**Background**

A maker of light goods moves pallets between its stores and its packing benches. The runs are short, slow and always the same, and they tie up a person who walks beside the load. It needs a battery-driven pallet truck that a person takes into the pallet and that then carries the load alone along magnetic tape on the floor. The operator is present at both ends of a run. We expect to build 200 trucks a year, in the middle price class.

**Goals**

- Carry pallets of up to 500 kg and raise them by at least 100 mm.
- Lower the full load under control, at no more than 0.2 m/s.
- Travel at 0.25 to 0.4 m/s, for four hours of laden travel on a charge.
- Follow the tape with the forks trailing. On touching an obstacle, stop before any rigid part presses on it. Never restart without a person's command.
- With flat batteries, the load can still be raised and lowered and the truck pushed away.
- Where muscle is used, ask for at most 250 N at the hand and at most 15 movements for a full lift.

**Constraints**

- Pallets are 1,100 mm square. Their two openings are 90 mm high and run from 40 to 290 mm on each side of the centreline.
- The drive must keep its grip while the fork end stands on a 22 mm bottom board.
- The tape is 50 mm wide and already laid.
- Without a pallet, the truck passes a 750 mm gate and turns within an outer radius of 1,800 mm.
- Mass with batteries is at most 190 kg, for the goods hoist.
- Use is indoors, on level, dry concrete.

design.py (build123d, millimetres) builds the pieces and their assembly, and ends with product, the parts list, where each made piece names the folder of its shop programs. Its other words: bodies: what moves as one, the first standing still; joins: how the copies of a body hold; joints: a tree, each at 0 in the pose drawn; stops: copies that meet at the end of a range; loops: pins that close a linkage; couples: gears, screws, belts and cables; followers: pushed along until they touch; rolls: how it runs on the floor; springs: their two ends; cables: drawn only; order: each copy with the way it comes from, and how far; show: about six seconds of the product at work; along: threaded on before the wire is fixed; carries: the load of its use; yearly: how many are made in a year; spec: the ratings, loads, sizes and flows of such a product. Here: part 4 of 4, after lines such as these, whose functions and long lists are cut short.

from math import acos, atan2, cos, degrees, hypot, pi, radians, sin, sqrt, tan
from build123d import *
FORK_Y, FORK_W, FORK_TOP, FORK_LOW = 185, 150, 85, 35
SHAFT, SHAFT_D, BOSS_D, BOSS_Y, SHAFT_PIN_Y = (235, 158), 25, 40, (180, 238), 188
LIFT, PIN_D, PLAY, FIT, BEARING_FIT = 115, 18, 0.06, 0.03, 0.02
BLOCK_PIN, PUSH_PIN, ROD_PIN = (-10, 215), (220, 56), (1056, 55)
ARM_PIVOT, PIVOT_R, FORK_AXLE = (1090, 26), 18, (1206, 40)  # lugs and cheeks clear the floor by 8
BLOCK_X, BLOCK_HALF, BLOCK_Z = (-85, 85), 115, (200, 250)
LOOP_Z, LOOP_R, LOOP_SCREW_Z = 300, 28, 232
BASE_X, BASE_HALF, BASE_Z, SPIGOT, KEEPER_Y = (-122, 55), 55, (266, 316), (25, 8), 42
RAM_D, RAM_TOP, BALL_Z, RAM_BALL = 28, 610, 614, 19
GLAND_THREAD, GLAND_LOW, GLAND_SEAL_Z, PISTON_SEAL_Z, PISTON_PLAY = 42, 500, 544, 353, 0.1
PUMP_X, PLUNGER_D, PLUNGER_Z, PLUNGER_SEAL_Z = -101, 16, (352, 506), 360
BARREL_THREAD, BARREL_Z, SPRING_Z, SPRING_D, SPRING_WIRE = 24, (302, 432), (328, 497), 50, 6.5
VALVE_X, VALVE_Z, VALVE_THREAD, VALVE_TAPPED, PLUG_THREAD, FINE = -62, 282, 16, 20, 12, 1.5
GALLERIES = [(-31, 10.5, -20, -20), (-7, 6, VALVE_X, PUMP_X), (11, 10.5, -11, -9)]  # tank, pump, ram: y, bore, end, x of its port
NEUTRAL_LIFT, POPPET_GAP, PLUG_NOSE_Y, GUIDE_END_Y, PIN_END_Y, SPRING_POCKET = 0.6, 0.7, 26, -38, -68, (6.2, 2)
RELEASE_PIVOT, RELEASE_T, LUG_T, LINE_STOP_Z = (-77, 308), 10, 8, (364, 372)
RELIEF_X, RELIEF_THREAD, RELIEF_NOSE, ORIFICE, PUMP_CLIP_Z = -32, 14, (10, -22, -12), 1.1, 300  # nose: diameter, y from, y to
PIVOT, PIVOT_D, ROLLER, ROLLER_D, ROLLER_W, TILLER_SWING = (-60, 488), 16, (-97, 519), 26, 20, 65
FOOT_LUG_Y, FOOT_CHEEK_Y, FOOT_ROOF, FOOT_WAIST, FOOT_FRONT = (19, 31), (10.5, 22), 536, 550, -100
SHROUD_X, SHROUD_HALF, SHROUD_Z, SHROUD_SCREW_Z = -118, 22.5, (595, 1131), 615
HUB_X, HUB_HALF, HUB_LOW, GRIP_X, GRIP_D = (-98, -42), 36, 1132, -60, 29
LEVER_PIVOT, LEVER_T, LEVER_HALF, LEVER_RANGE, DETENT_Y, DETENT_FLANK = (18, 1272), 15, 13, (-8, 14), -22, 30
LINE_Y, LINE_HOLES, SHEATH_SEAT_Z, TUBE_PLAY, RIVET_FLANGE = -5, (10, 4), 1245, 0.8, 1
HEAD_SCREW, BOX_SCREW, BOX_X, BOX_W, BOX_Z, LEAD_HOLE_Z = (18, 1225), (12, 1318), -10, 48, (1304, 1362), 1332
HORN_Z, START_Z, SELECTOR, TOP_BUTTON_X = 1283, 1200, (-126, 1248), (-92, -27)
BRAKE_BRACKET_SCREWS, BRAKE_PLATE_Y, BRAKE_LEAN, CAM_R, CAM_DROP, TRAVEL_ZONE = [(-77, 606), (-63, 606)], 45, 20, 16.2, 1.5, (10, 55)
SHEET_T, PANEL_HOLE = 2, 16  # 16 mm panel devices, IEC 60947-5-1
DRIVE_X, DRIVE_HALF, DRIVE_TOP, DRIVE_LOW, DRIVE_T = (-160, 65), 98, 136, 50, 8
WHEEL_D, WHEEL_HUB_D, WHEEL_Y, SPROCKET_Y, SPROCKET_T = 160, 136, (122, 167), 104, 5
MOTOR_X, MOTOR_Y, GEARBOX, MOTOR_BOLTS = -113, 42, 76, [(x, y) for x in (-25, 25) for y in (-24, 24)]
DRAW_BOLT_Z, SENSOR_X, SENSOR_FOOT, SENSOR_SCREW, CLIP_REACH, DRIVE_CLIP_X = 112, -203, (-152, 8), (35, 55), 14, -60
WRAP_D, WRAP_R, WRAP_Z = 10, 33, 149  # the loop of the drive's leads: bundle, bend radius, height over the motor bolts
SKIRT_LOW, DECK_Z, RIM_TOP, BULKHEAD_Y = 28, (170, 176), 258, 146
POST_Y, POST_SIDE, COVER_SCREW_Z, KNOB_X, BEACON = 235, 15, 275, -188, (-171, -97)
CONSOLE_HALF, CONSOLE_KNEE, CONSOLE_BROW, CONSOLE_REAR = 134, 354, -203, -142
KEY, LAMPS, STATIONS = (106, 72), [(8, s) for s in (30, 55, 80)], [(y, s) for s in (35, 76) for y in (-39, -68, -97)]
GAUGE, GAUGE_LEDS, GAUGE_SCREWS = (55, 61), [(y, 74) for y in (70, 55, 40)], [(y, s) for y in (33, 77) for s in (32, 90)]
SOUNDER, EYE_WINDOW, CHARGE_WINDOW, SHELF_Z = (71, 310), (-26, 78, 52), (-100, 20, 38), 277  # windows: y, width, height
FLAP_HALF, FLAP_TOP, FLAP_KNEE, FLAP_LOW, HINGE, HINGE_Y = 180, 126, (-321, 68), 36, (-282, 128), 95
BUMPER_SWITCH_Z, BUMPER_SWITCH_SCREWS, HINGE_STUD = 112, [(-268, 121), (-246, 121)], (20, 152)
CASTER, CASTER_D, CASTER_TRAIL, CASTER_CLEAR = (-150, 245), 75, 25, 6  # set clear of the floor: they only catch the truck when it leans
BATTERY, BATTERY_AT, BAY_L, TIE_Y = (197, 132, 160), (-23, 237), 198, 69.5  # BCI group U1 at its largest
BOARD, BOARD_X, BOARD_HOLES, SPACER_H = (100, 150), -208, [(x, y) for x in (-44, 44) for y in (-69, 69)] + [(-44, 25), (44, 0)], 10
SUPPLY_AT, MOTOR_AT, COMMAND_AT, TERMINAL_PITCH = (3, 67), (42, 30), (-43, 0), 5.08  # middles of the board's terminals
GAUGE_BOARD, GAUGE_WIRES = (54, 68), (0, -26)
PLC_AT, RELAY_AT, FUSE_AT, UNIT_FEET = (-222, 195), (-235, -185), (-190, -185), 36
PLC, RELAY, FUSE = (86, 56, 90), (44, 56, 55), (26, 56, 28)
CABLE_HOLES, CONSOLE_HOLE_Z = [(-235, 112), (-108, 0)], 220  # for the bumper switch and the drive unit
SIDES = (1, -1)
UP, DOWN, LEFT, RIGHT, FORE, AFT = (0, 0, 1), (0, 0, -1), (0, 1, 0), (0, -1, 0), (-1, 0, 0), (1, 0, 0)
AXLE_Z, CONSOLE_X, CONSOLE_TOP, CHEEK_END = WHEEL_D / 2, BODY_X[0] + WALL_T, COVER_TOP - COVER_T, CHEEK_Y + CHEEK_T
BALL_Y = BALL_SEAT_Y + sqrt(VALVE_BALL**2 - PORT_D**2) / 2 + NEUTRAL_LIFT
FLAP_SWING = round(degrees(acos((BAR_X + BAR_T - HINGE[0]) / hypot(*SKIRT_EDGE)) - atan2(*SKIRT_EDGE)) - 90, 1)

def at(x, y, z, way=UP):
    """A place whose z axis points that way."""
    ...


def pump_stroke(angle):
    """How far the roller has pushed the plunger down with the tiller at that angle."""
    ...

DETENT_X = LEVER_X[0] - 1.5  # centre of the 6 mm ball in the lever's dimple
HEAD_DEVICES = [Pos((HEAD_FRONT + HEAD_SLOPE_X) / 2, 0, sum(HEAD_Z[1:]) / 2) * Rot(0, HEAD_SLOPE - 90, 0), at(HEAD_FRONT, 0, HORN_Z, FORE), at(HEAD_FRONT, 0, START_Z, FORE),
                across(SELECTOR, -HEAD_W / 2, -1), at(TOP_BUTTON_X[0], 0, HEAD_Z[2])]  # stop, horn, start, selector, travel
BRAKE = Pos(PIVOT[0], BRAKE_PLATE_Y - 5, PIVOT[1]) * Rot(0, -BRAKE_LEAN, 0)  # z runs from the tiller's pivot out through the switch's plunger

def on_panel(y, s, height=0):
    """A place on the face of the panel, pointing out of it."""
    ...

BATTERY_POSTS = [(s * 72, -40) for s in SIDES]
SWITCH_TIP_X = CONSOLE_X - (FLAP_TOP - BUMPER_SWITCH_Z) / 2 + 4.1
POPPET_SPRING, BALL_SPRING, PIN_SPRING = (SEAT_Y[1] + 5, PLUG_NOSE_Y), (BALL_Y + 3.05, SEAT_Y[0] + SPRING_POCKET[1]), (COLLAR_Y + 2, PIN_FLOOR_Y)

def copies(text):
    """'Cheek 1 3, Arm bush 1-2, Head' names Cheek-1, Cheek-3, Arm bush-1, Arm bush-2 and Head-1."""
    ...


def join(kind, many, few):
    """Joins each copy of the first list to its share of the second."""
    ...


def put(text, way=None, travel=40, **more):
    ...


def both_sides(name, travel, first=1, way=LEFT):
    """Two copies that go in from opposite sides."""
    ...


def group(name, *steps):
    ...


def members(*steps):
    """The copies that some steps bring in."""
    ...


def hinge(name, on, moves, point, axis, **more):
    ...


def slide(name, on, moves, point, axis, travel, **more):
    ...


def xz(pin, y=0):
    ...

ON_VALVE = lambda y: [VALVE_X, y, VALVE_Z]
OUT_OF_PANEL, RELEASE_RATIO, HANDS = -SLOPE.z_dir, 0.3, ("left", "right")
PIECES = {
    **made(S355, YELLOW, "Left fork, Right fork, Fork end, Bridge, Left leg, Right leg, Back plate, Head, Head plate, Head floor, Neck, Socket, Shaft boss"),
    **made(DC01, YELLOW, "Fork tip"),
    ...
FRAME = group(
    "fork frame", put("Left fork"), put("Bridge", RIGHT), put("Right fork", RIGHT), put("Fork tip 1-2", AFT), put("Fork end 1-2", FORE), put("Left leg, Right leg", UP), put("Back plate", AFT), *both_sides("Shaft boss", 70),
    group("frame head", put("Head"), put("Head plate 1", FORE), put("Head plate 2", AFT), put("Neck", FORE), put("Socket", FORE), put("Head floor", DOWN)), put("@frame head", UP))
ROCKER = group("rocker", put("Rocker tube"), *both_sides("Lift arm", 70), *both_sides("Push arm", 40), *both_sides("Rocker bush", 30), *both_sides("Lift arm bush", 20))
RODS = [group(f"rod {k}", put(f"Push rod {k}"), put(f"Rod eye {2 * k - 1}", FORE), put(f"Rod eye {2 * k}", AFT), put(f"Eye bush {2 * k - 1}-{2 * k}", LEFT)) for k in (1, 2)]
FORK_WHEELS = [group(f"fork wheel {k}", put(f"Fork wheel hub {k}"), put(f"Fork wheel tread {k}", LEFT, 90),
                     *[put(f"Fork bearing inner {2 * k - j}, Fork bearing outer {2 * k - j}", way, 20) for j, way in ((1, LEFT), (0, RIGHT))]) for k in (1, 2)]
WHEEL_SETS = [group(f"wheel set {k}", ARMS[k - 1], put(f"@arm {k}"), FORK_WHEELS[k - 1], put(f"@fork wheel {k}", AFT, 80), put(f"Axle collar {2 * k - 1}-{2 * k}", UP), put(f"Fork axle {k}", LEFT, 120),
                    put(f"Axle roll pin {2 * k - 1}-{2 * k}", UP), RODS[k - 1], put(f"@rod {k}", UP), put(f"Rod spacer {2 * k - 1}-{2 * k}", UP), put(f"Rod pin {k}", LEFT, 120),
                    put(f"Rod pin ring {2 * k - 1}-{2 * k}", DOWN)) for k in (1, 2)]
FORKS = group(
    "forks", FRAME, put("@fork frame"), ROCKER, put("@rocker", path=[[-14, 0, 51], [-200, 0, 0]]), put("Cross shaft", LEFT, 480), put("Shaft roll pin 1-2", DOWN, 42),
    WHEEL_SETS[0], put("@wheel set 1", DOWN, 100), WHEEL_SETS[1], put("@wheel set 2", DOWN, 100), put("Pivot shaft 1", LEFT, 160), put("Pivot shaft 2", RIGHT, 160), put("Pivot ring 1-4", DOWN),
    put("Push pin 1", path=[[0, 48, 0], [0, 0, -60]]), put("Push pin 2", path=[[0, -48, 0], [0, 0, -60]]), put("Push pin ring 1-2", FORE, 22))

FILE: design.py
PUMP = group(
    "pump", put("Valve block"), put("Stem", DOWN), put("Cylinder", UP), put("Tank lid", UP), put("Tank", UP, 230), put("Ear bracket", FORE), put("Filler boss", AFT), put("Lever lug 1-2", RIGHT), put("Line stop", FORE),
    put("Orifice screw", UP, 235), put("Relief valve", RIGHT, 50), put("Cable clip 1", AFT), put("Clip screw 1", AFT, 12),
    put("Gallery plug 1-3", FORE), put("Inlet ball", LEFT, 85), group("valve seat", put("Valve seat"), put("Ball spring", RIGHT, 15)), put("@valve seat", LEFT, 75), put("Poppet", LEFT, 75), put("Poppet spring", LEFT, 55),
    put("Plug seal 1", LEFT), put("Valve plug", LEFT), put("Pin spring", RIGHT), group("release pin", put("Release pin"), put("Pin seal", RIGHT, 20)), put("@release pin", RIGHT, 50),
    put("Plug seal 2", RIGHT), put("Pin guide", RIGHT), put("Release lever", RIGHT, 95), put("Release pivot", FORE), put("Adjuster", RIGHT), put("Adjuster nut", RIGHT),
    group("ram", put("Ram"), put("Piston seal", DOWN, 20)), put("@ram", UP, 230), put("Gland seal", UP, 80), group("gland", put("Gland"), put("Ram seal", UP, 15), put("Ram wiper", UP, 10)), put("@gland", UP, 120),
    put("Barrel seal", UP), put("Pump barrel", UP), put("Plunger wiper", UP, 10), put("Return spring", UP, 120),
    group("plunger", put("Plunger"), put("Spring cap", DOWN, 155), put("Plunger seal", DOWN, 15)), put("@plunger", UP, 155), put("Filler plug", AFT))  # 0.7 litres of oil go in before the plug

DRIVE_WHEELS = [group(f"drive wheel {k}", put(f"Drive wheel hub {k}"), put(f"Drive wheel tread {k}", out, 50), put(f"Wheel bearing inner {2 * k}, Wheel bearing outer {2 * k}", into, 55),
                      put(f"Wheel spacer {k}", into), put(f"Wheel bearing inner {2 * k - 1}, Wheel bearing outer {2 * k - 1}", into, 20), put(f"Wheel sprocket {k}", into),
                      put(f"Sprocket screw {4 * k - 3}-{4 * k}", into, 15)) for k, out, into in ((1, LEFT, RIGHT), (2, RIGHT, LEFT))]
DRIVE = group(
    "drive", put("Drive frame"), put("Nose plate", FORE), put("Rocking lug 1-2", UP), *both_sides("Guard roof", 30), *both_sides("Stub axle", 20), put("Left gearmotor, Left motor shaft", DOWN, 90), put("Right gearmotor, Right motor shaft", DOWN, 90),
    put("Motor washer 1-8", UP), put("Motor bolt 1-8", UP), put("Draw bolt 1-2", FORE), *both_sides("Motor sprocket", 25), *both_sides("Sprocket washer", 10), *both_sides("Sprocket bolt", 15),
    DRIVE_WHEELS[0], put("@drive wheel 1", LEFT, 70), DRIVE_WHEELS[1], put("@drive wheel 2", RIGHT, 70), *both_sides("Axle washer", 15), *both_sides("Axle bolt", 20), put("Chain 1-2", in_place="wound"),
    *[step for k, hand in enumerate(("Left", "Right"), 1)
      for step in (group(f"guard {k}", put(f"{hand} chain guard"), put(f"Guard end {2 * k - 1}", FORE), put(f"Guard end {2 * k}", AFT)), put(f"@guard {k}", DOWN, 110))],
    put("Guard screw 1-4", FORE, 12), put("Guard screw 5-8", AFT, 12),
    put("Rubber mount 1-2", UP), put("Yoke", UP), put("Mount nut 1-2", UP), put("Cable clip 2", UP), put("Clip screw 2", UP, 12),
    group("sensor", put("Sensor bracket"), put("Guide sensor", AFT), put("Guide sensor screw 1-2", FORE)), put("@sensor", UP, 120), put("Sensor bracket screw 1-2", UP))
HEAD_WAYS = [(place * Pos(0, 0, 1)).position - place.position for place in HEAD_DEVICES]

TILLER = group(
    "tiller", put("Tiller foot"), put("Tiller tube", UP), put("Cover rivet nut", FORE, 15), put("Bracket rivet nut 1-2", LEFT, 15),
    *both_sides("Tiller bush", 15), group("roller", put("Roller"), put("Roller bush", LEFT, 25)), put("@roller", FORE), put("Roller axle", LEFT, 60),
    put("Roller ring 1-2", FORE, 20), put("Grip", UP, 80), put("Grip roll pin 1-4", AFT, 55), put("Lever pivot", FORE, 45), put("Control lever", FORE, 60), put("Detent ball", FORE),
    group("grip lid", put("Grip lid"), put("Detent spring", AFT, 25)), put("@grip lid", FORE), put("Tiller cover spacer", FORE, 15), put("Box spacer 1-2", AFT, 15),
    group("tiller cover", put("Tiller cover"), put("Switch head", UP), put("Head bar", AFT),
          *[step for k, (name, way) in enumerate(zip(("Emergency stop", "Horn button", "Start button", "Selector", "Travel button"), HEAD_WAYS), 1)
            for step in (put(name, way, 30), put(f"Ring nut {k}", path=[list(-way * 25), [80, 0, 0]]))]),
    put("@tiller cover", FORE, 60), put("Tiller cover screw", FORE, 50), put("Head screw 1-2", AFT, 65),
    group("switch box", put("Switch box"), put("Travel button 2", UP, 25), put("Ring nut 6", DOWN, 18)), put("@switch box", AFT), put("Box screw 1-2", AFT, 50),
    group("brake switch", put("Brake switch bracket"), put("Brake switch, Brake switch plunger", RIGHT), put("Brake switch screw 1-2", RIGHT, 18), put("Brake switch nut 1-2", LEFT, 10)), put("@brake switch", LEFT), put("Bracket screw 1-2", LEFT, 15))
CHASSIS = group(
    "chassis", put("Deck"), put("Rim", UP, 20), put("Corner nut 3-4", FORE, 10), put("Bulkhead", UP), put("Cover post 1-2, Battery stop 1-2", UP), put("Switch hanger", DOWN), put("Grommet 1-2", UP, 15),
    *[step for k in (1, 2) for step in (group(f"caster {k}", put(f"Caster stem {k}, Caster fork {k}, Caster wheel {k}"), put(f"Caster nut {2 * k - 1}", UP, 35)), put(f"@caster {k}", DOWN))], put("Caster nut 2 4", UP, 20))
FLAP = [put("Flap"), put("Bumper post 1-2", FORE), put("Hinge 1, Hinge leaf 1", AFT), put("Hinge 2, Hinge leaf 2", AFT)]
SKIRT = group(
    "skirt", put("Skirt"), put("Skirt lug 1-6", UP), put("Corner nut 1-2", FORE, 10), put("Hinge stud 1-4", FORE, 15), group("flap", *FLAP), put("@flap", AFT, 80), put("Hinge nut 1-4", AFT, 12), put("Bumper bar", FORE), put("Bumper screw 1-2", FORE, 20))
CONSOLE = group(
    "console", put("Console"), put("Console nut 1-4", -OUT_OF_PANEL, 15), put("Knob nut", DOWN),
    put("Console back", DOWN), put("Shelf", AFT), put("Console grommet", AFT, 10), put("Obstacle sensor, Charging socket", AFT, 60), put("Shelf screw 1-4", DOWN, 12), put("Sounder", FORE), put("Sounder screw 1-2", AFT, 12),
    put("Beacon", UP), put("Ring nut 17", DOWN, 25))
PANEL_SET = group(
    "panel", put("Panel"), put("Key switch, Lamp 1-3, Station button 1-6", OUT_OF_PANEL), put("Ring nut 7-16", -OUT_OF_PANEL), put("Gauge pillar 1-4", -OUT_OF_PANEL), put("Gauge screw 1-4", OUT_OF_PANEL),
    group("gauge", put("Gauge board"), put("Gauge light 1-3", OUT_OF_PANEL)), put("@gauge", -OUT_OF_PANEL), put("Gauge screw 5-8", -OUT_OF_PANEL))
ORDER = [
    put("Base block"), put("Steering stop 1-2", UP), put("Upper bearing inner, Upper bearing outer", UP), put("Sealing disc", UP), PUMP, put("@pump", UP, 130),
    put("Lower bearing inner, Lower bearing outer", DOWN, 80), put("Stem shim", DOWN, 70), put("Stem circlip", DOWN, 70), put("Cable loop", AFT), put("Loop screw", AFT, 12), DRIVE, put("@drive", DOWN, 60), put("Rocking pin", AFT, 80), put("Rocking pin ring 1-2", RIGHT),
    put("Ram ball", UP), FORKS, put("@forks", UP, 90), put("Socket washer", RIGHT), put("Socket screw", RIGHT), *both_sides("Block pin", 55), put("Block roll pin 1-2", UP, 55),
    CHASSIS, put("@chassis", FORE, 420), put("Chassis bolt 1-2", FORE), SKIRT, put("@skirt", FORE, 420), put("Skirt screw 1-6", UP, 100),
    put("Bumper switch, Bumper switch plunger", path=[[18, 0, 0], [0, 0, -110]]), put("Bumper switch screw 1-2", path=[[0, -28, 0], [0, 0, -110]]), *both_sides("Corner cover", 20), put("Corner screw 1-4", AFT, 12),
    TILLER, put("@tiller", path=[[-7, 0, 0], [0, 0, 150]]), *both_sides("Tiller pin", 30), put("Tiller roll pin 1-2", DOWN, 35),  # the keeper plate comes off the pump spring now
    put("Controller, Power relay, Fuse block, Board pillar 1-6", UP, 300), put("Unit screw 1-6", UP, 12), put("Driver board", UP, 300), put("Board screw 1-6", UP, 300),
    CONSOLE, put("@console", UP, 100), put("Console screw 1-4", UP, 12), PANEL_SET, put("@panel", OUT_OF_PANEL, 50), put("Panel screw 1-4", OUT_OF_PANEL, 12),
    put("Tie rod 1-4", UP), put("Battery 1-2", UP, 180), put("Battery bar 1-2", UP), put("Tie nut 1-4", UP, 15),
    put("Cover", path=[[0, 0, 230], [-450, 0, 0]]), put("Knob screw", UP, 15), put("Cover screw 1-2", AFT, 12)]

JOINS = [
    # MIG seams
    *join("weld", "Fork tip 1, Fork end 1, Bridge, Left leg", "Left fork"), *join("weld", "Fork tip 2, Fork end 2, Bridge, Right leg", "Right fork"),
    *join("weld", "Shaft boss 1-2", "Left leg, Right leg"), *join("weld", "Left leg, Right leg", "Back plate"),
    *join("weld", "Left leg, Right leg, Head plate 1-2, Neck", "Head"), *join("weld", "Socket, Head plate", "Neck"), *join("weld", "Socket, Neck, Head, Left leg, Right leg, Back plate", "Head floor"),
    *join("weld", "Lift arm 1-2, Push arm 1-2", "Rocker tube"), *join("weld", "Rod eye 1-4", "Push rod 1-2"), *join("weld", "Cheek 1-4", "Arm tube 1-2"),
    *join("weld", "Stem, Cylinder, Tank, Lever lug 1-2", "Valve block"), *join("weld", "Tank", "Tank lid"), *join("weld", "Ear bracket, Filler boss, Line stop", "Tank"),
    *join("weld", "Tiller tube", "Tiller foot"), *join("weld", "Tiller cover, Head bar", "Switch head"), *join("weld", "Nose plate, Rocking lug 1-2, Stub axle 1-2, Guard roof 1-2", "Drive frame"),
    *join("weld", "Guard end 1-4", "Left chain guard, Right chain guard"),
    *join("weld", "Rim, Bulkhead, Cover post 1-2, Battery stop 1-2, Switch hanger", "Deck"), *join("weld", "Skirt lug 1-6", "Skirt"), *join("weld", "Console back, Shelf", "Console"), *join("weld", "Bumper post 1-2", "Flap"),
    # spot and tack welds
    *join("weld", "Hinge leaf 1-2", "Flap"), *join("weld", "Console nut 1-4, Knob nut", "Console"), *join("weld", "Corner nut 1-4", "Skirt, Rim"),
    # wrapped bushes and roll pins are sold oversize and the hinge studs clinch themselves; all are drawn at the size of their holes
    *join("press", "Rocker bush 1-2", "Rocker tube"), *join("press", "Lift arm bush 1-2", "Lift arm 1-2"), *join("press", "Eye bush 1-4", "Rod eye 1-4"), *join("press", "Arm bush 1-4", "Arm tube 1-2"),
    *join("press", "Tiller bush 1-2", "Tiller foot"), *join("press", "Roller bush", "Roller"), *join("press", "Shaft roll pin 1-2", "Shaft boss 1-2"),
    *join("press", "Block roll pin 1-2, Steering stop 1-2, Lower bearing outer, Upper bearing outer", "Base block"), *join("press", "Upper bearing inner", "Stem"),
    *join("press", "Tiller roll pin 1-2", "Ear bracket"), *join("press", "Grip roll pin 1-4", "Tiller tube"), *join("press", "Lever pivot", "Grip"), *join("press", "Lever lug 1-2", "Release pivot"),
    *join("press", "Valve seat", "Valve block"), *join("press", "Fork bearing outer 1-4", "Fork wheel hub 1-2"), *join("press", "Wheel bearing outer 1-4", "Drive wheel hub 1-2"),
    *join("press", "Ram wiper, Plunger wiper", "Gland, Pump barrel"), *join("press", "Hinge stud 1-4", "Skirt"), *join("crimp", "Cover rivet nut, Bracket rivet nut 1-2", "Tiller tube"),
    *join("solder", "Gauge light 1-3", "Gauge board"), *join("snap", "Stem circlip", "Stem"), *join("press", "Axle roll pin 1-4", "Cheek 1-4"),
    *join("overmould", "Fork wheel tread 1-2", "Fork wheel hub 1-2"), *join("overmould", "Drive wheel tread 1-2", "Drive wheel hub 1-2")]

BODIES = {
    "ram": copies("Ram, Piston seal, Ram ball"), "plunger": copies("Plunger, Spring cap, Plunger seal"), "inlet ball": copies("Inlet ball"), "poppet": copies("Poppet"),
    "release pin": copies("Release pin, Pin seal"), "release lever": copies("Release lever, Adjuster, Adjuster nut"), "roller": copies("Roller, Roller bush"),
    "control lever": copies("Control lever"), "detent": copies("Detent ball"), "rocker": members(ROCKER) + copies("Push pin 1-2, Push pin ring 1-2"),
    "frame": members(FRAME) + copies("Socket washer, Socket screw, Cross shaft, Shaft roll pin 1-2, Pivot shaft 1-2, Pivot ring 1-4"),
    "flap": copies("Flap, Bumper post 1-2, Hinge leaf 1-2, Bumper bar, Bumper screw 1-2"), "switch plunger": copies("Bumper switch plunger"), "brake plunger": copies("Brake switch plunger")}
for k, hand in enumerate(HANDS, 1):
    BODIES[f"{hand} rod"] = members(RODS[k - 1])
    BODIES[f"{hand} fork wheel"] = [c for c in members(FORK_WHEELS[k - 1]) if "inner" not in c]
    BODIES[f"{hand} arm"] = [c for c in members(WHEEL_SETS[k - 1]) if c not in sum(BODIES.values(), [])]
    BODIES[f"{hand} drive wheel"] = [c for c in members(DRIVE_WHEELS[k - 1]) if "inner" not in c and "spacer" not in c]
    BODIES[f"{hand} motor"] = copies(f"{hand.title()} motor shaft, Motor sprocket {k}, Sprocket washer {k}, Sprocket bolt {k}")
    BODIES[f"{hand} caster"], BODIES[f"{hand} caster wheel"] = copies(f"Caster fork {k}"), copies(f"Caster wheel {k}")
BODIES["tiller"] = [c for c in members(TILLER) if c not in sum(BODIES.values(), [])]
# The drive unit rocks a few degrees on its pin against the rubber mounts; here it is one body with the stem
BODIES["steering"] = [c for c in members(PUMP, DRIVE) if c not in sum(BODIES.values(), [])] + copies(
    "Lower bearing inner, Upper bearing inner, Sealing disc, Stem shim, Stem circlip, Rocking pin, Rocking pin ring 1-2, Tiller pin 1-2, Tiller roll pin 1-2")


def wire(d, finish, *stations):
    """A cable through stations of (body, point, way); at both ends the way points out of the terminal."""
    *run, (body, point, way) = stations
    return {"d": d, "finish": finish, "through": [[b, list(p), list(w)] for b, p, w in (*run, (body, point, -Vector(way)))]}


def rear_of(place, x=0, depth=26, body="chassis", y=0):
    return body, (place * Pos(x, y, -depth)).position, -Plane(place).z_dir


def post(side, k):
    x, y = BATTERY_POSTS[k]
    return "chassis", (BATTERY_AT[0] + x, side * (BATTERY_AT[1] + y), DECK_Z[1] + BATTERY[2] + 8), UP


def terminal(centre, size, y):
    return "chassis", (centre[0], centre[1] + y, DECK_Z[1] + size[2] + 6), UP


def pad(centre, way, k):
    """The screw terminal k pitches from the middle of a block on the driver board."""
    x, y, _ = Vector(centre) + Vector(way).rotate(Axis.Z, 90) * k * TERMINAL_PITCH + Vector(way) * 5
    return "chassis", (BOARD_X + x, y, DECK_Z[1] + SPACER_H + 6), way


RED, BLUE, SHEATH = "red plastic", "blue plastic", "black rubber"
FUSE_IN, FUSE_POWER, FUSE_CONTROL = (terminal(FUSE_AT, FUSE, y) for y in (-18, 18, 6))  # 20 A and 3 A
COIL, AUXILIARY, CONTACT = ([terminal(RELAY_AT, RELAY, s * y) for s in SIDES] for y in (5, 13, 21))
PLC_OUT, PLC_FEED, PLC_IN, TILLER_IN, CHAIN_IN, PLC_PLUS, PLC_MINUS = (terminal(PLC_AT, PLC, 8 * k) for k in range(-3, 4))
KEY_IN, KEY_OUT = (rear_of(on_panel(*KEY), s * 4) for s in SIDES)
STOP_IN, STOP_OUT = (rear_of(HEAD_DEVICES[0], s * 4, body="tiller") for s in SIDES)
RESET, START = ([rear_of(HEAD_DEVICES[2], s * 4, body="tiller", y=y) for s in SIDES] for y in (3, -3))  # the start button's two contacts
BUMPER_IN, BUMPER_OUT = (("chassis", (-238, s * 5, BUMPER_SWITCH_Z), AFT) for s in SIDES)
BRAKE_IN, BRAKE_OUT = (("tiller", (BRAKE * Pos(-14, 0, z)).position, -Plane(BRAKE).x_dir) for z in (26, 31))
FORWARD, BACKWARD = ([rear_of(place, s * 4, 18, "tiller") for s in SIDES] for place in (HEAD_DEVICES[4], at(TOP_BUTTON_X[1], 0, BOX_Z[1])))
CHARGE_PLUS, CHARGE_MINUS = (("chassis", (-246, CHARGE_WINDOW[0], SHELF_Z + z), AFT) for z in (28, 16))
PLUS, MINUS, IN_LOOP = post(-1, 1), post(1, 1), (BLOCK_X[1] + LOOP_R, 0, LOOP_Z)
FROM_FOOT = [("steering", (-45, 52, 430), DOWN), ("steering", (BASE_X[1] + 7, 45, PUMP_CLIP_Z + CLIP_REACH + 10), RIGHT), ("steering", (BASE_X[1] + 7, CLIP_REACH, PUMP_CLIP_Z), DOWN),
             ("chassis", (BLOCK_X[1], -35, LOOP_Z - 20), AFT), ("chassis", IN_LOOP, LEFT), *[("chassis", (x, 160, 300), FORE) for x in (50, -125)]]
IN_TILLER = lambda top: [("tiller", (-108, 12, z), DOWN) for z in (top, HUB_LOW, SHROUD_Z[0] + 10)] + [("tiller", (-95, 36, 545), DOWN)]
DOWN_TILLER = lambda top: IN_TILLER(top) + FROM_FOOT
THROUGH_GRIP = [("tiller", (x, 0, LEAD_HOLE_Z), FORE) for x in (HUB_X[1], HUB_X[0])]
THROUGH_DECK = [[("chassis", (*p, z), UP) for z in (DECK_Z[0] - 8, DECK_Z[1] + 20)] for p in CABLE_HOLES]
IN_WRAP = [("steering", (DRIVE_CLIP_X, 0, DRIVE_TOP + 7), FORE),  # three quarters of a turn lie free under the deck, and take up the steering
           *[("chassis", Vector(*CABLE_HOLES[1], WRAP_Z) + Vector(step) * WRAP_R, way) for step, way in (((-1, 0), FORE), ((-2, -1), RIGHT), ((-1, -2), AFT), ((0, -1), LEFT), (UP, UP))]]
TO_CLIP = [("steering", (x, y, DRIVE_TOP + 7), way) for x, y, way in ((MOTOR_X, MOTOR_Y, AFT), (DRIVE_CLIP_X, MOTOR_Y, AFT), (DRIVE_CLIP_X + MOTOR_Y / 2, MOTOR_Y / 2, RIGHT))]
FROM_DRIVE = [("steering", (DRIVE_X[0] - 25, 50, DRIVE_TOP - 10), UP), *TO_CLIP, *IN_WRAP, ("chassis", (CONSOLE_REAR, 0, CONSOLE_HOLE_Z), FORE)]
TO_RELAY = ("chassis", (BOARD_X, 0, 260), RIGHT)
motor_lead = lambda side, k, z=0: ("steering", (MOTOR_X - GEARBOX / 2, side * MOTOR_Y + 20 * k, AXLE_Z + z), FORE)
IN_SHEATH = [("tiller", (GRIP_X, LINE_Y, SHEATH_SEAT_Z), DOWN), ("tiller", (PIVOT[0] - 3, 0, FOOT_ROOF), DOWN), ("steering", (VALVE_X, 0, LINE_STOP_Z[1] - 4), DOWN)]
CABLES = [
    # release line, a Bowden cable from the control lever to the valve; the nipples at its ends are not drawn
    wire(2, "steel", ("control lever", (GRIP_X, LINE_Y, LEVER_PIVOT[1]), DOWN), *IN_SHEATH, ("release lever", (VALVE_X, 0, BASE_Z[1] + 12), UP)),
    wire(5, SHEATH, *IN_SHEATH[:2], (*IN_SHEATH[2][:2], UP)),
    # power: batteries in series, 20 A fuse, relay, driver board, motors
    wire(5, RED, post(1, 0), ("chassis", IN_LOOP, RIGHT), post(-1, 0)), wire(5, RED, PLUS, FUSE_IN), wire(5, RED, FUSE_POWER, CONTACT[1]),
    wire(4, RED, CONTACT[0], ("chassis", (BOARD_X, 0, 250), LEFT), pad(SUPPLY_AT, LEFT, -0.5)), wire(4, BLUE, MINUS, ("chassis", (-160, 145, 300), DOWN), pad(SUPPLY_AT, LEFT, 0.5)),
    *[wire(3, finish, motor_lead(s, k), *FROM_DRIVE, pad((MOTOR_AT[0], s * MOTOR_AT[1]), AFT, k)) for s in SIDES for finish, k in ((RED, 0.5), (BLUE, -0.5))],
    wire(4, RED, CHARGE_PLUS, FUSE_POWER), wire(4, BLUE, CHARGE_MINUS, ("chassis", (BOARD_X, CONSOLE_HALF, 280), LEFT), MINUS),
    # Stop chain: 3 A fuse, key, emergency stop and bumper switch lie in series with the relay's coil. Start pulls the relay in and its auxiliary contact holds it,
    # so nothing restarts by itself. The controller's outputs, which hold the motors' brakes off, are fed from the coil's terminal, and an input reads it.
    wire(2, RED, FUSE_CONTROL, KEY_IN), wire(2, RED, KEY_OUT, PLC_PLUS), wire(2, BLUE, PLC_MINUS, MINUS),
    wire(2, SHEATH, STOP_IN, *DOWN_TILLER(HORN_Z), PLC_PLUS), wire(2, SHEATH, STOP_OUT, *DOWN_TILLER(HORN_Z), *[(b, p, DOWN) for b, p, _ in THROUGH_DECK[0][::-1]], BUMPER_IN),
    wire(2, SHEATH, BUMPER_OUT, *THROUGH_DECK[0], TO_RELAY, AUXILIARY[1]), wire(2, RED, AUXILIARY[0], COIL[0]),

    *[wire(2, SHEATH, lead, *DOWN_TILLER(START_Z - 30), TO_RELAY, end) for lead, end in zip(RESET, (AUXILIARY[1], COIL[0]))],
    *[wire(2, finish, a, TO_RELAY, b) for finish, a, b in ((RED, PLC_FEED, COIL[0]), (RED, CHAIN_IN, COIL[0]), (BLUE, PLC_MINUS, COIL[1]))],
    *[wire(1.5, SHEATH, motor_lead(s, k, -15), *FROM_DRIVE, end) for s in SIDES for k, end in ((0.5, PLC_OUT), (-0.5, PLC_MINUS))],
    wire(WRAP_D, SHEATH, *IN_WRAP[:-1], (*IN_WRAP[-1][:2], DOWN)),  # a stiff spiral wrap keeps the drive's leads above chains and tyres
    # the travel buttons are fed through the brake switch, so they are dead at both ends of the tiller's swing
    wire(1.5, SHEATH, BRAKE_IN, *FROM_FOOT, PLC_PLUS), wire(1.5, SHEATH, BRAKE_OUT, *FROM_FOOT, TILLER_IN),
    *[cable for button, way in ((FORWARD, []), (BACKWARD, THROUGH_GRIP))
      for cable in (wire(1.5, SHEATH, button[0], *way, *IN_TILLER(1310), BRAKE_OUT), wire(1.5, SHEATH, button[1], *way, *DOWN_TILLER(1310), PLC_IN))],
    # the controller's commands, buttons, sensors and signals
    *[wire(1.5, SHEATH, PLC_OUT if k else PLC_MINUS, pad(COMMAND_AT, FORE, k)) for k in range(-3, 4)],

    *[wire(1.5, SHEATH, lead, *DOWN_TILLER(START_Z - 30), end) for lead, end in zip(START, (PLC_PLUS, PLC_IN))],
    *[wire(1.5, SHEATH, rear_of(place, s * 4, depth, "tiller"), *DOWN_TILLER(place.position.Z - 30), end)
      for place, depth in ((HEAD_DEVICES[1], 18), (HEAD_DEVICES[3], 26)) for s, end in zip(SIDES, (PLC_PLUS, PLC_IN))],
    *[wire(1.5, SHEATH, rear_of(on_panel(*p), s * 4), end) for p in STATIONS for s, end in zip(SIDES, (PLC_PLUS, PLC_IN))],
    *[wire(1.5, SHEATH, rear_of(place, s * 4), end) for place in (*[on_panel(*p) for p in LAMPS], at(*BEACON, CONSOLE_TOP)) for s, end in zip(SIDES, (PLC_OUT, PLC_MINUS))],
    *[wire(1.5, SHEATH, ("chassis", (CONSOLE_X, SOUNDER[0] + s * 2, SOUNDER[1]), AFT), end) for s, end in zip(SIDES, (PLC_OUT, PLC_MINUS))],
    *[wire(1.5, SHEATH, rear_of(on_panel(*GAUGE) * Pos(*GAUGE_WIRES), s * 2.3, SHEET_T + SPACER_H + 1.6), end) for s, end in zip(SIDES, (PLC_MINUS, PLC_PLUS))],
    wire(5, SHEATH, ("chassis", (-250, EYE_WINDOW[0], SHELF_Z + 25), AFT), PLC_IN),
    wire(5, SHEATH, ("steering", (SENSOR_X + 13, 45, 68), UP), *FROM_DRIVE, PLC_IN)]

STROKE = round(pump_stroke(TILLER_SWING), 1)
JOINTS = [
    hinge("steer", "chassis", "steering", (0, 0, BLOCK_Z[1]), UP, range=[-90, 90]),
    hinge("pump", "steering", "tiller", xz(PIVOT), RIGHT, range=[0, TILLER_SWING], holds_by="hand"),  # the return spring raises it through plunger and roller
    hinge("roller", "tiller", "roller", xz(ROLLER), LEFT),
    slide("plunger", "steering", "plunger", (PUMP_X, 0, BARREL_Z[1]), DOWN, (0, STROKE)),
    slide("lift", "steering", "ram", (0, 0, GLAND_LOW), UP, (0, LIFT), holds_by="load"),  # oil couples it to the plunger, 10.7 a stroke, and the poppet holds it
    hinge("rocker", "chassis", "rocker", xz(BLOCK_PIN), RIGHT),
    hinge("frame", "rocker", "frame", xz(SHAFT), RIGHT),
    hinge("lever", "tiller", "control lever", (GRIP_X, *LEVER_PIVOT), FORE, range=list(LEVER_RANGE), holds_by=["Detent ball-1", "Control lever-1"]),
    slide("detent", "tiller", "detent", (DETENT_X, DETENT_Y, LEVER_PIVOT[1]), FORE, (0, 1.6)),
    hinge("release lever", "steering", "release lever", (VALVE_X, *RELEASE_PIVOT), AFT, range=[a * RELEASE_RATIO for a in LEVER_RANGE]),
    slide("release pin", "steering", "release pin", ON_VALVE(-BASE_HALF), LEFT, (-1.1, 2)),
    slide("inlet ball", "steering", "inlet ball", ON_VALVE(BALL_Y), LEFT, (-NEUTRAL_LIFT, 2)),
    slide("poppet", "steering", "poppet", ON_VALVE(PLUG_NOSE_Y), LEFT, (0, 2)),
    hinge("bumper", "chassis", "flap", xz(HINGE), RIGHT, range=[0, FLAP_SWING], holds_by=["Hinge-1", "Hinge leaf-1"]),  # the hinges keep no setting: their springs return the flap to the skirt
    slide("bumper switch", "chassis", "switch plunger", (SWITCH_TIP_X, 0, BUMPER_SWITCH_Z), AFT, (0, 9)),
    slide("brake switch", "tiller", "brake plunger", (BRAKE * Pos(0, 0, CAM_R)).position, Plane(BRAKE).z_dir, (-CAM_DROP, 0.5)),
    *[joint for hand, s in zip(HANDS, SIDES) for joint in (
        hinge(f"{hand} rod", "rocker", f"{hand} rod", xz(PUSH_PIN, s * FORK_Y), LEFT),
        hinge(f"{hand} arm", "frame", f"{hand} arm", xz(ARM_PIVOT, s * FORK_Y), LEFT),
        hinge(f"{hand} fork wheel", f"{hand} arm", f"{hand} fork wheel", xz(FORK_AXLE, s * FORK_Y), LEFT),
        hinge(f"{hand} motor", "steering", f"{hand} motor", (MOTOR_X, s * SPROCKET_Y, AXLE_Z), LEFT),
        hinge(f"{hand} drive wheel", "steering", f"{hand} drive wheel", (0, s * sum(WHEEL_Y) / 2, AXLE_Z), LEFT),
        hinge(f"{hand} caster", "chassis", f"{hand} caster", (CASTER[0], s * CASTER[1], CASTER_CLEAR + 100), UP),
        hinge(f"{hand} caster wheel", f"{hand} caster", f"{hand} caster wheel", (CASTER[0] + CASTER_TRAIL, s * CASTER[1], CASTER_CLEAR + CASTER_D / 2), LEFT))]]

product = {
    "name": "Battery pallet truck with hand pump and tape guidance",
    "yearly": 200,
    "pieces": PIECES,
    "bodies": {"chassis": ["Base block-1"], **BODIES},
    "joins": JOINS,
    "joints": JOINTS,
    "stops": [{"joint": joint, "at": end, "between": copies(pair)} for joint, end, pair in (
        ("steer", 90, "Valve block, Steering stop 2"), ("steer", -90, "Valve block, Steering stop 1"), ("pump", 0, "Tiller foot, Ear bracket"), ("plunger", STROKE, "Spring cap, Pump barrel"),
        ("lift", 0, "Ram, Valve block"), ("lift", LIFT, "Ram, Gland"), *[("lever", a, "Control lever, Grip") for a in LEVER_RANGE], ("bumper", 0, "Flap, Skirt"), ("bumper", FLAP_SWING, "Bumper bar, Skirt"))],
    "loops": [{"between": ["ram", "frame"], "type": "ball", "at": [0, 0, BALL_Z], "axis": list(LEFT)},
              *[{"between": [f"{hand} rod", f"{hand} arm"], "at": xz(ROD_PIN, s * FORK_Y), "axis": list(LEFT)} for hand, s in zip(HANDS, SIDES)]],
    "couples": [{"follows": "release lever", "drive": "lever", "ratio": RELEASE_RATIO, "cable": True},
                *[{"follows": f"{hand} drive wheel", "drive": f"{hand} motor", "between": copies(f"Wheel sprocket {k}, Motor sprocket {k}"), "belt": f"Chain-{k}"} for k, hand in enumerate(HANDS, 1)]],
    "followers": [{"joint": joint, "between": copies(pair), "toward": -1} for joint, pair in (
        ("plunger", "Plunger, Roller"), ("detent", "Detent ball, Control lever"), ("release pin", "Release pin, Adjuster"), ("inlet ball", "Inlet ball, Release pin"),
        ("poppet", "Poppet, Inlet ball"), ("bumper switch", "Bumper switch plunger, Flap"), ("brake switch", "Brake switch plunger, Ear bracket"))],
    "springs": [{"copy": "Return spring-1", "from": ["steering", [PUMP_X, 0, SPRING_Z[0]]], "to": ["plunger", [PUMP_X, 0, SPRING_Z[1]]]},
                {"copy": "Ball spring-1", "from": ["inlet ball", ON_VALVE(BALL_SPRING[0])], "to": ["steering", ON_VALVE(BALL_SPRING[1])]},
                {"copy": "Poppet spring-1", "from": ["poppet", ON_VALVE(POPPET_SPRING[0])], "to": ["steering", ON_VALVE(POPPET_SPRING[1])]},
                {"copy": "Pin spring-1", "from": ["release pin", ON_VALVE(PIN_SPRING[0])], "to": ["steering", ON_VALVE(PIN_SPRING[1])]},
                {"copy": "Detent spring-1", "from": ["tiller", [DETENT_X - 19, DETENT_Y, LEVER_PIVOT[1]]], "to": ["detent", [DETENT_X - 2.1, DETENT_Y, LEVER_PIVOT[1]]]}],
    "rolls": {"along": list(FORE), "driven_by": "left drive wheel",
              "wheels": [[f"{hand} {wheel}", f"{tyre}-{k}"] for k, hand in enumerate(HANDS, 1) for wheel, tyre in (("drive wheel", "Drive wheel tread"), ("fork wheel", "Fork wheel tread"))]},
    "cables": CABLES,
    "order": ORDER,
    "show": [{"move": {"lever": LEVER_RANGE[0]}, "seconds": 0.3},
             *[step for height in (LIFT / 2, LIFT) for step in ({"move": {"pump": 60, "lift": height}, "seconds": 0.8}, {"move": {"pump": 0}, "seconds": 0.5})],
             {"move": {"lever": 0}, "light": True, "seconds": 0.3}, {"move": {"left motor": -360, "right motor": -360}, "seconds": 1.6},
             {"move": {"steer": 30}, "seconds": 0.5}, {"move": {"steer": 0, "lever": LEVER_RANGE[1]}, "seconds": 0.5}, {"move": {"lift": 0}, "seconds": 1}],
    "carries": [{"on": ["Left fork-1", "Right fork-1"], "newtons": 6000}],
    "spec": {"size": [1724, 654, 1373], "grams": 166000, "volts": 24, "watts": 290, "run_hours": 4,  # watts at full power; laden travel on a level floor takes about 125
             "work": [{"drive": "pump", "by": "arm", "out": "plunger", "travel": STROKE, "newtons": 2000}],
             "loads": [{"in": "Cylinder-1", "bar": 120}, {"in": "Pump barrel-1", "bar": 120}],  # the relief setting; the rated load takes 100 with the forks down
             "flows": [{"of": "oil", "bar": 100, "in": [VALVE_X + 15, GALLERIES[2][0], VALVE_Z], "out": [VALVE_X + 15, GALLERIES[0][0], VALVE_Z], "open": {"lever": LEVER_RANGE[1]}, "shut": {"lever": 0}}]},
}
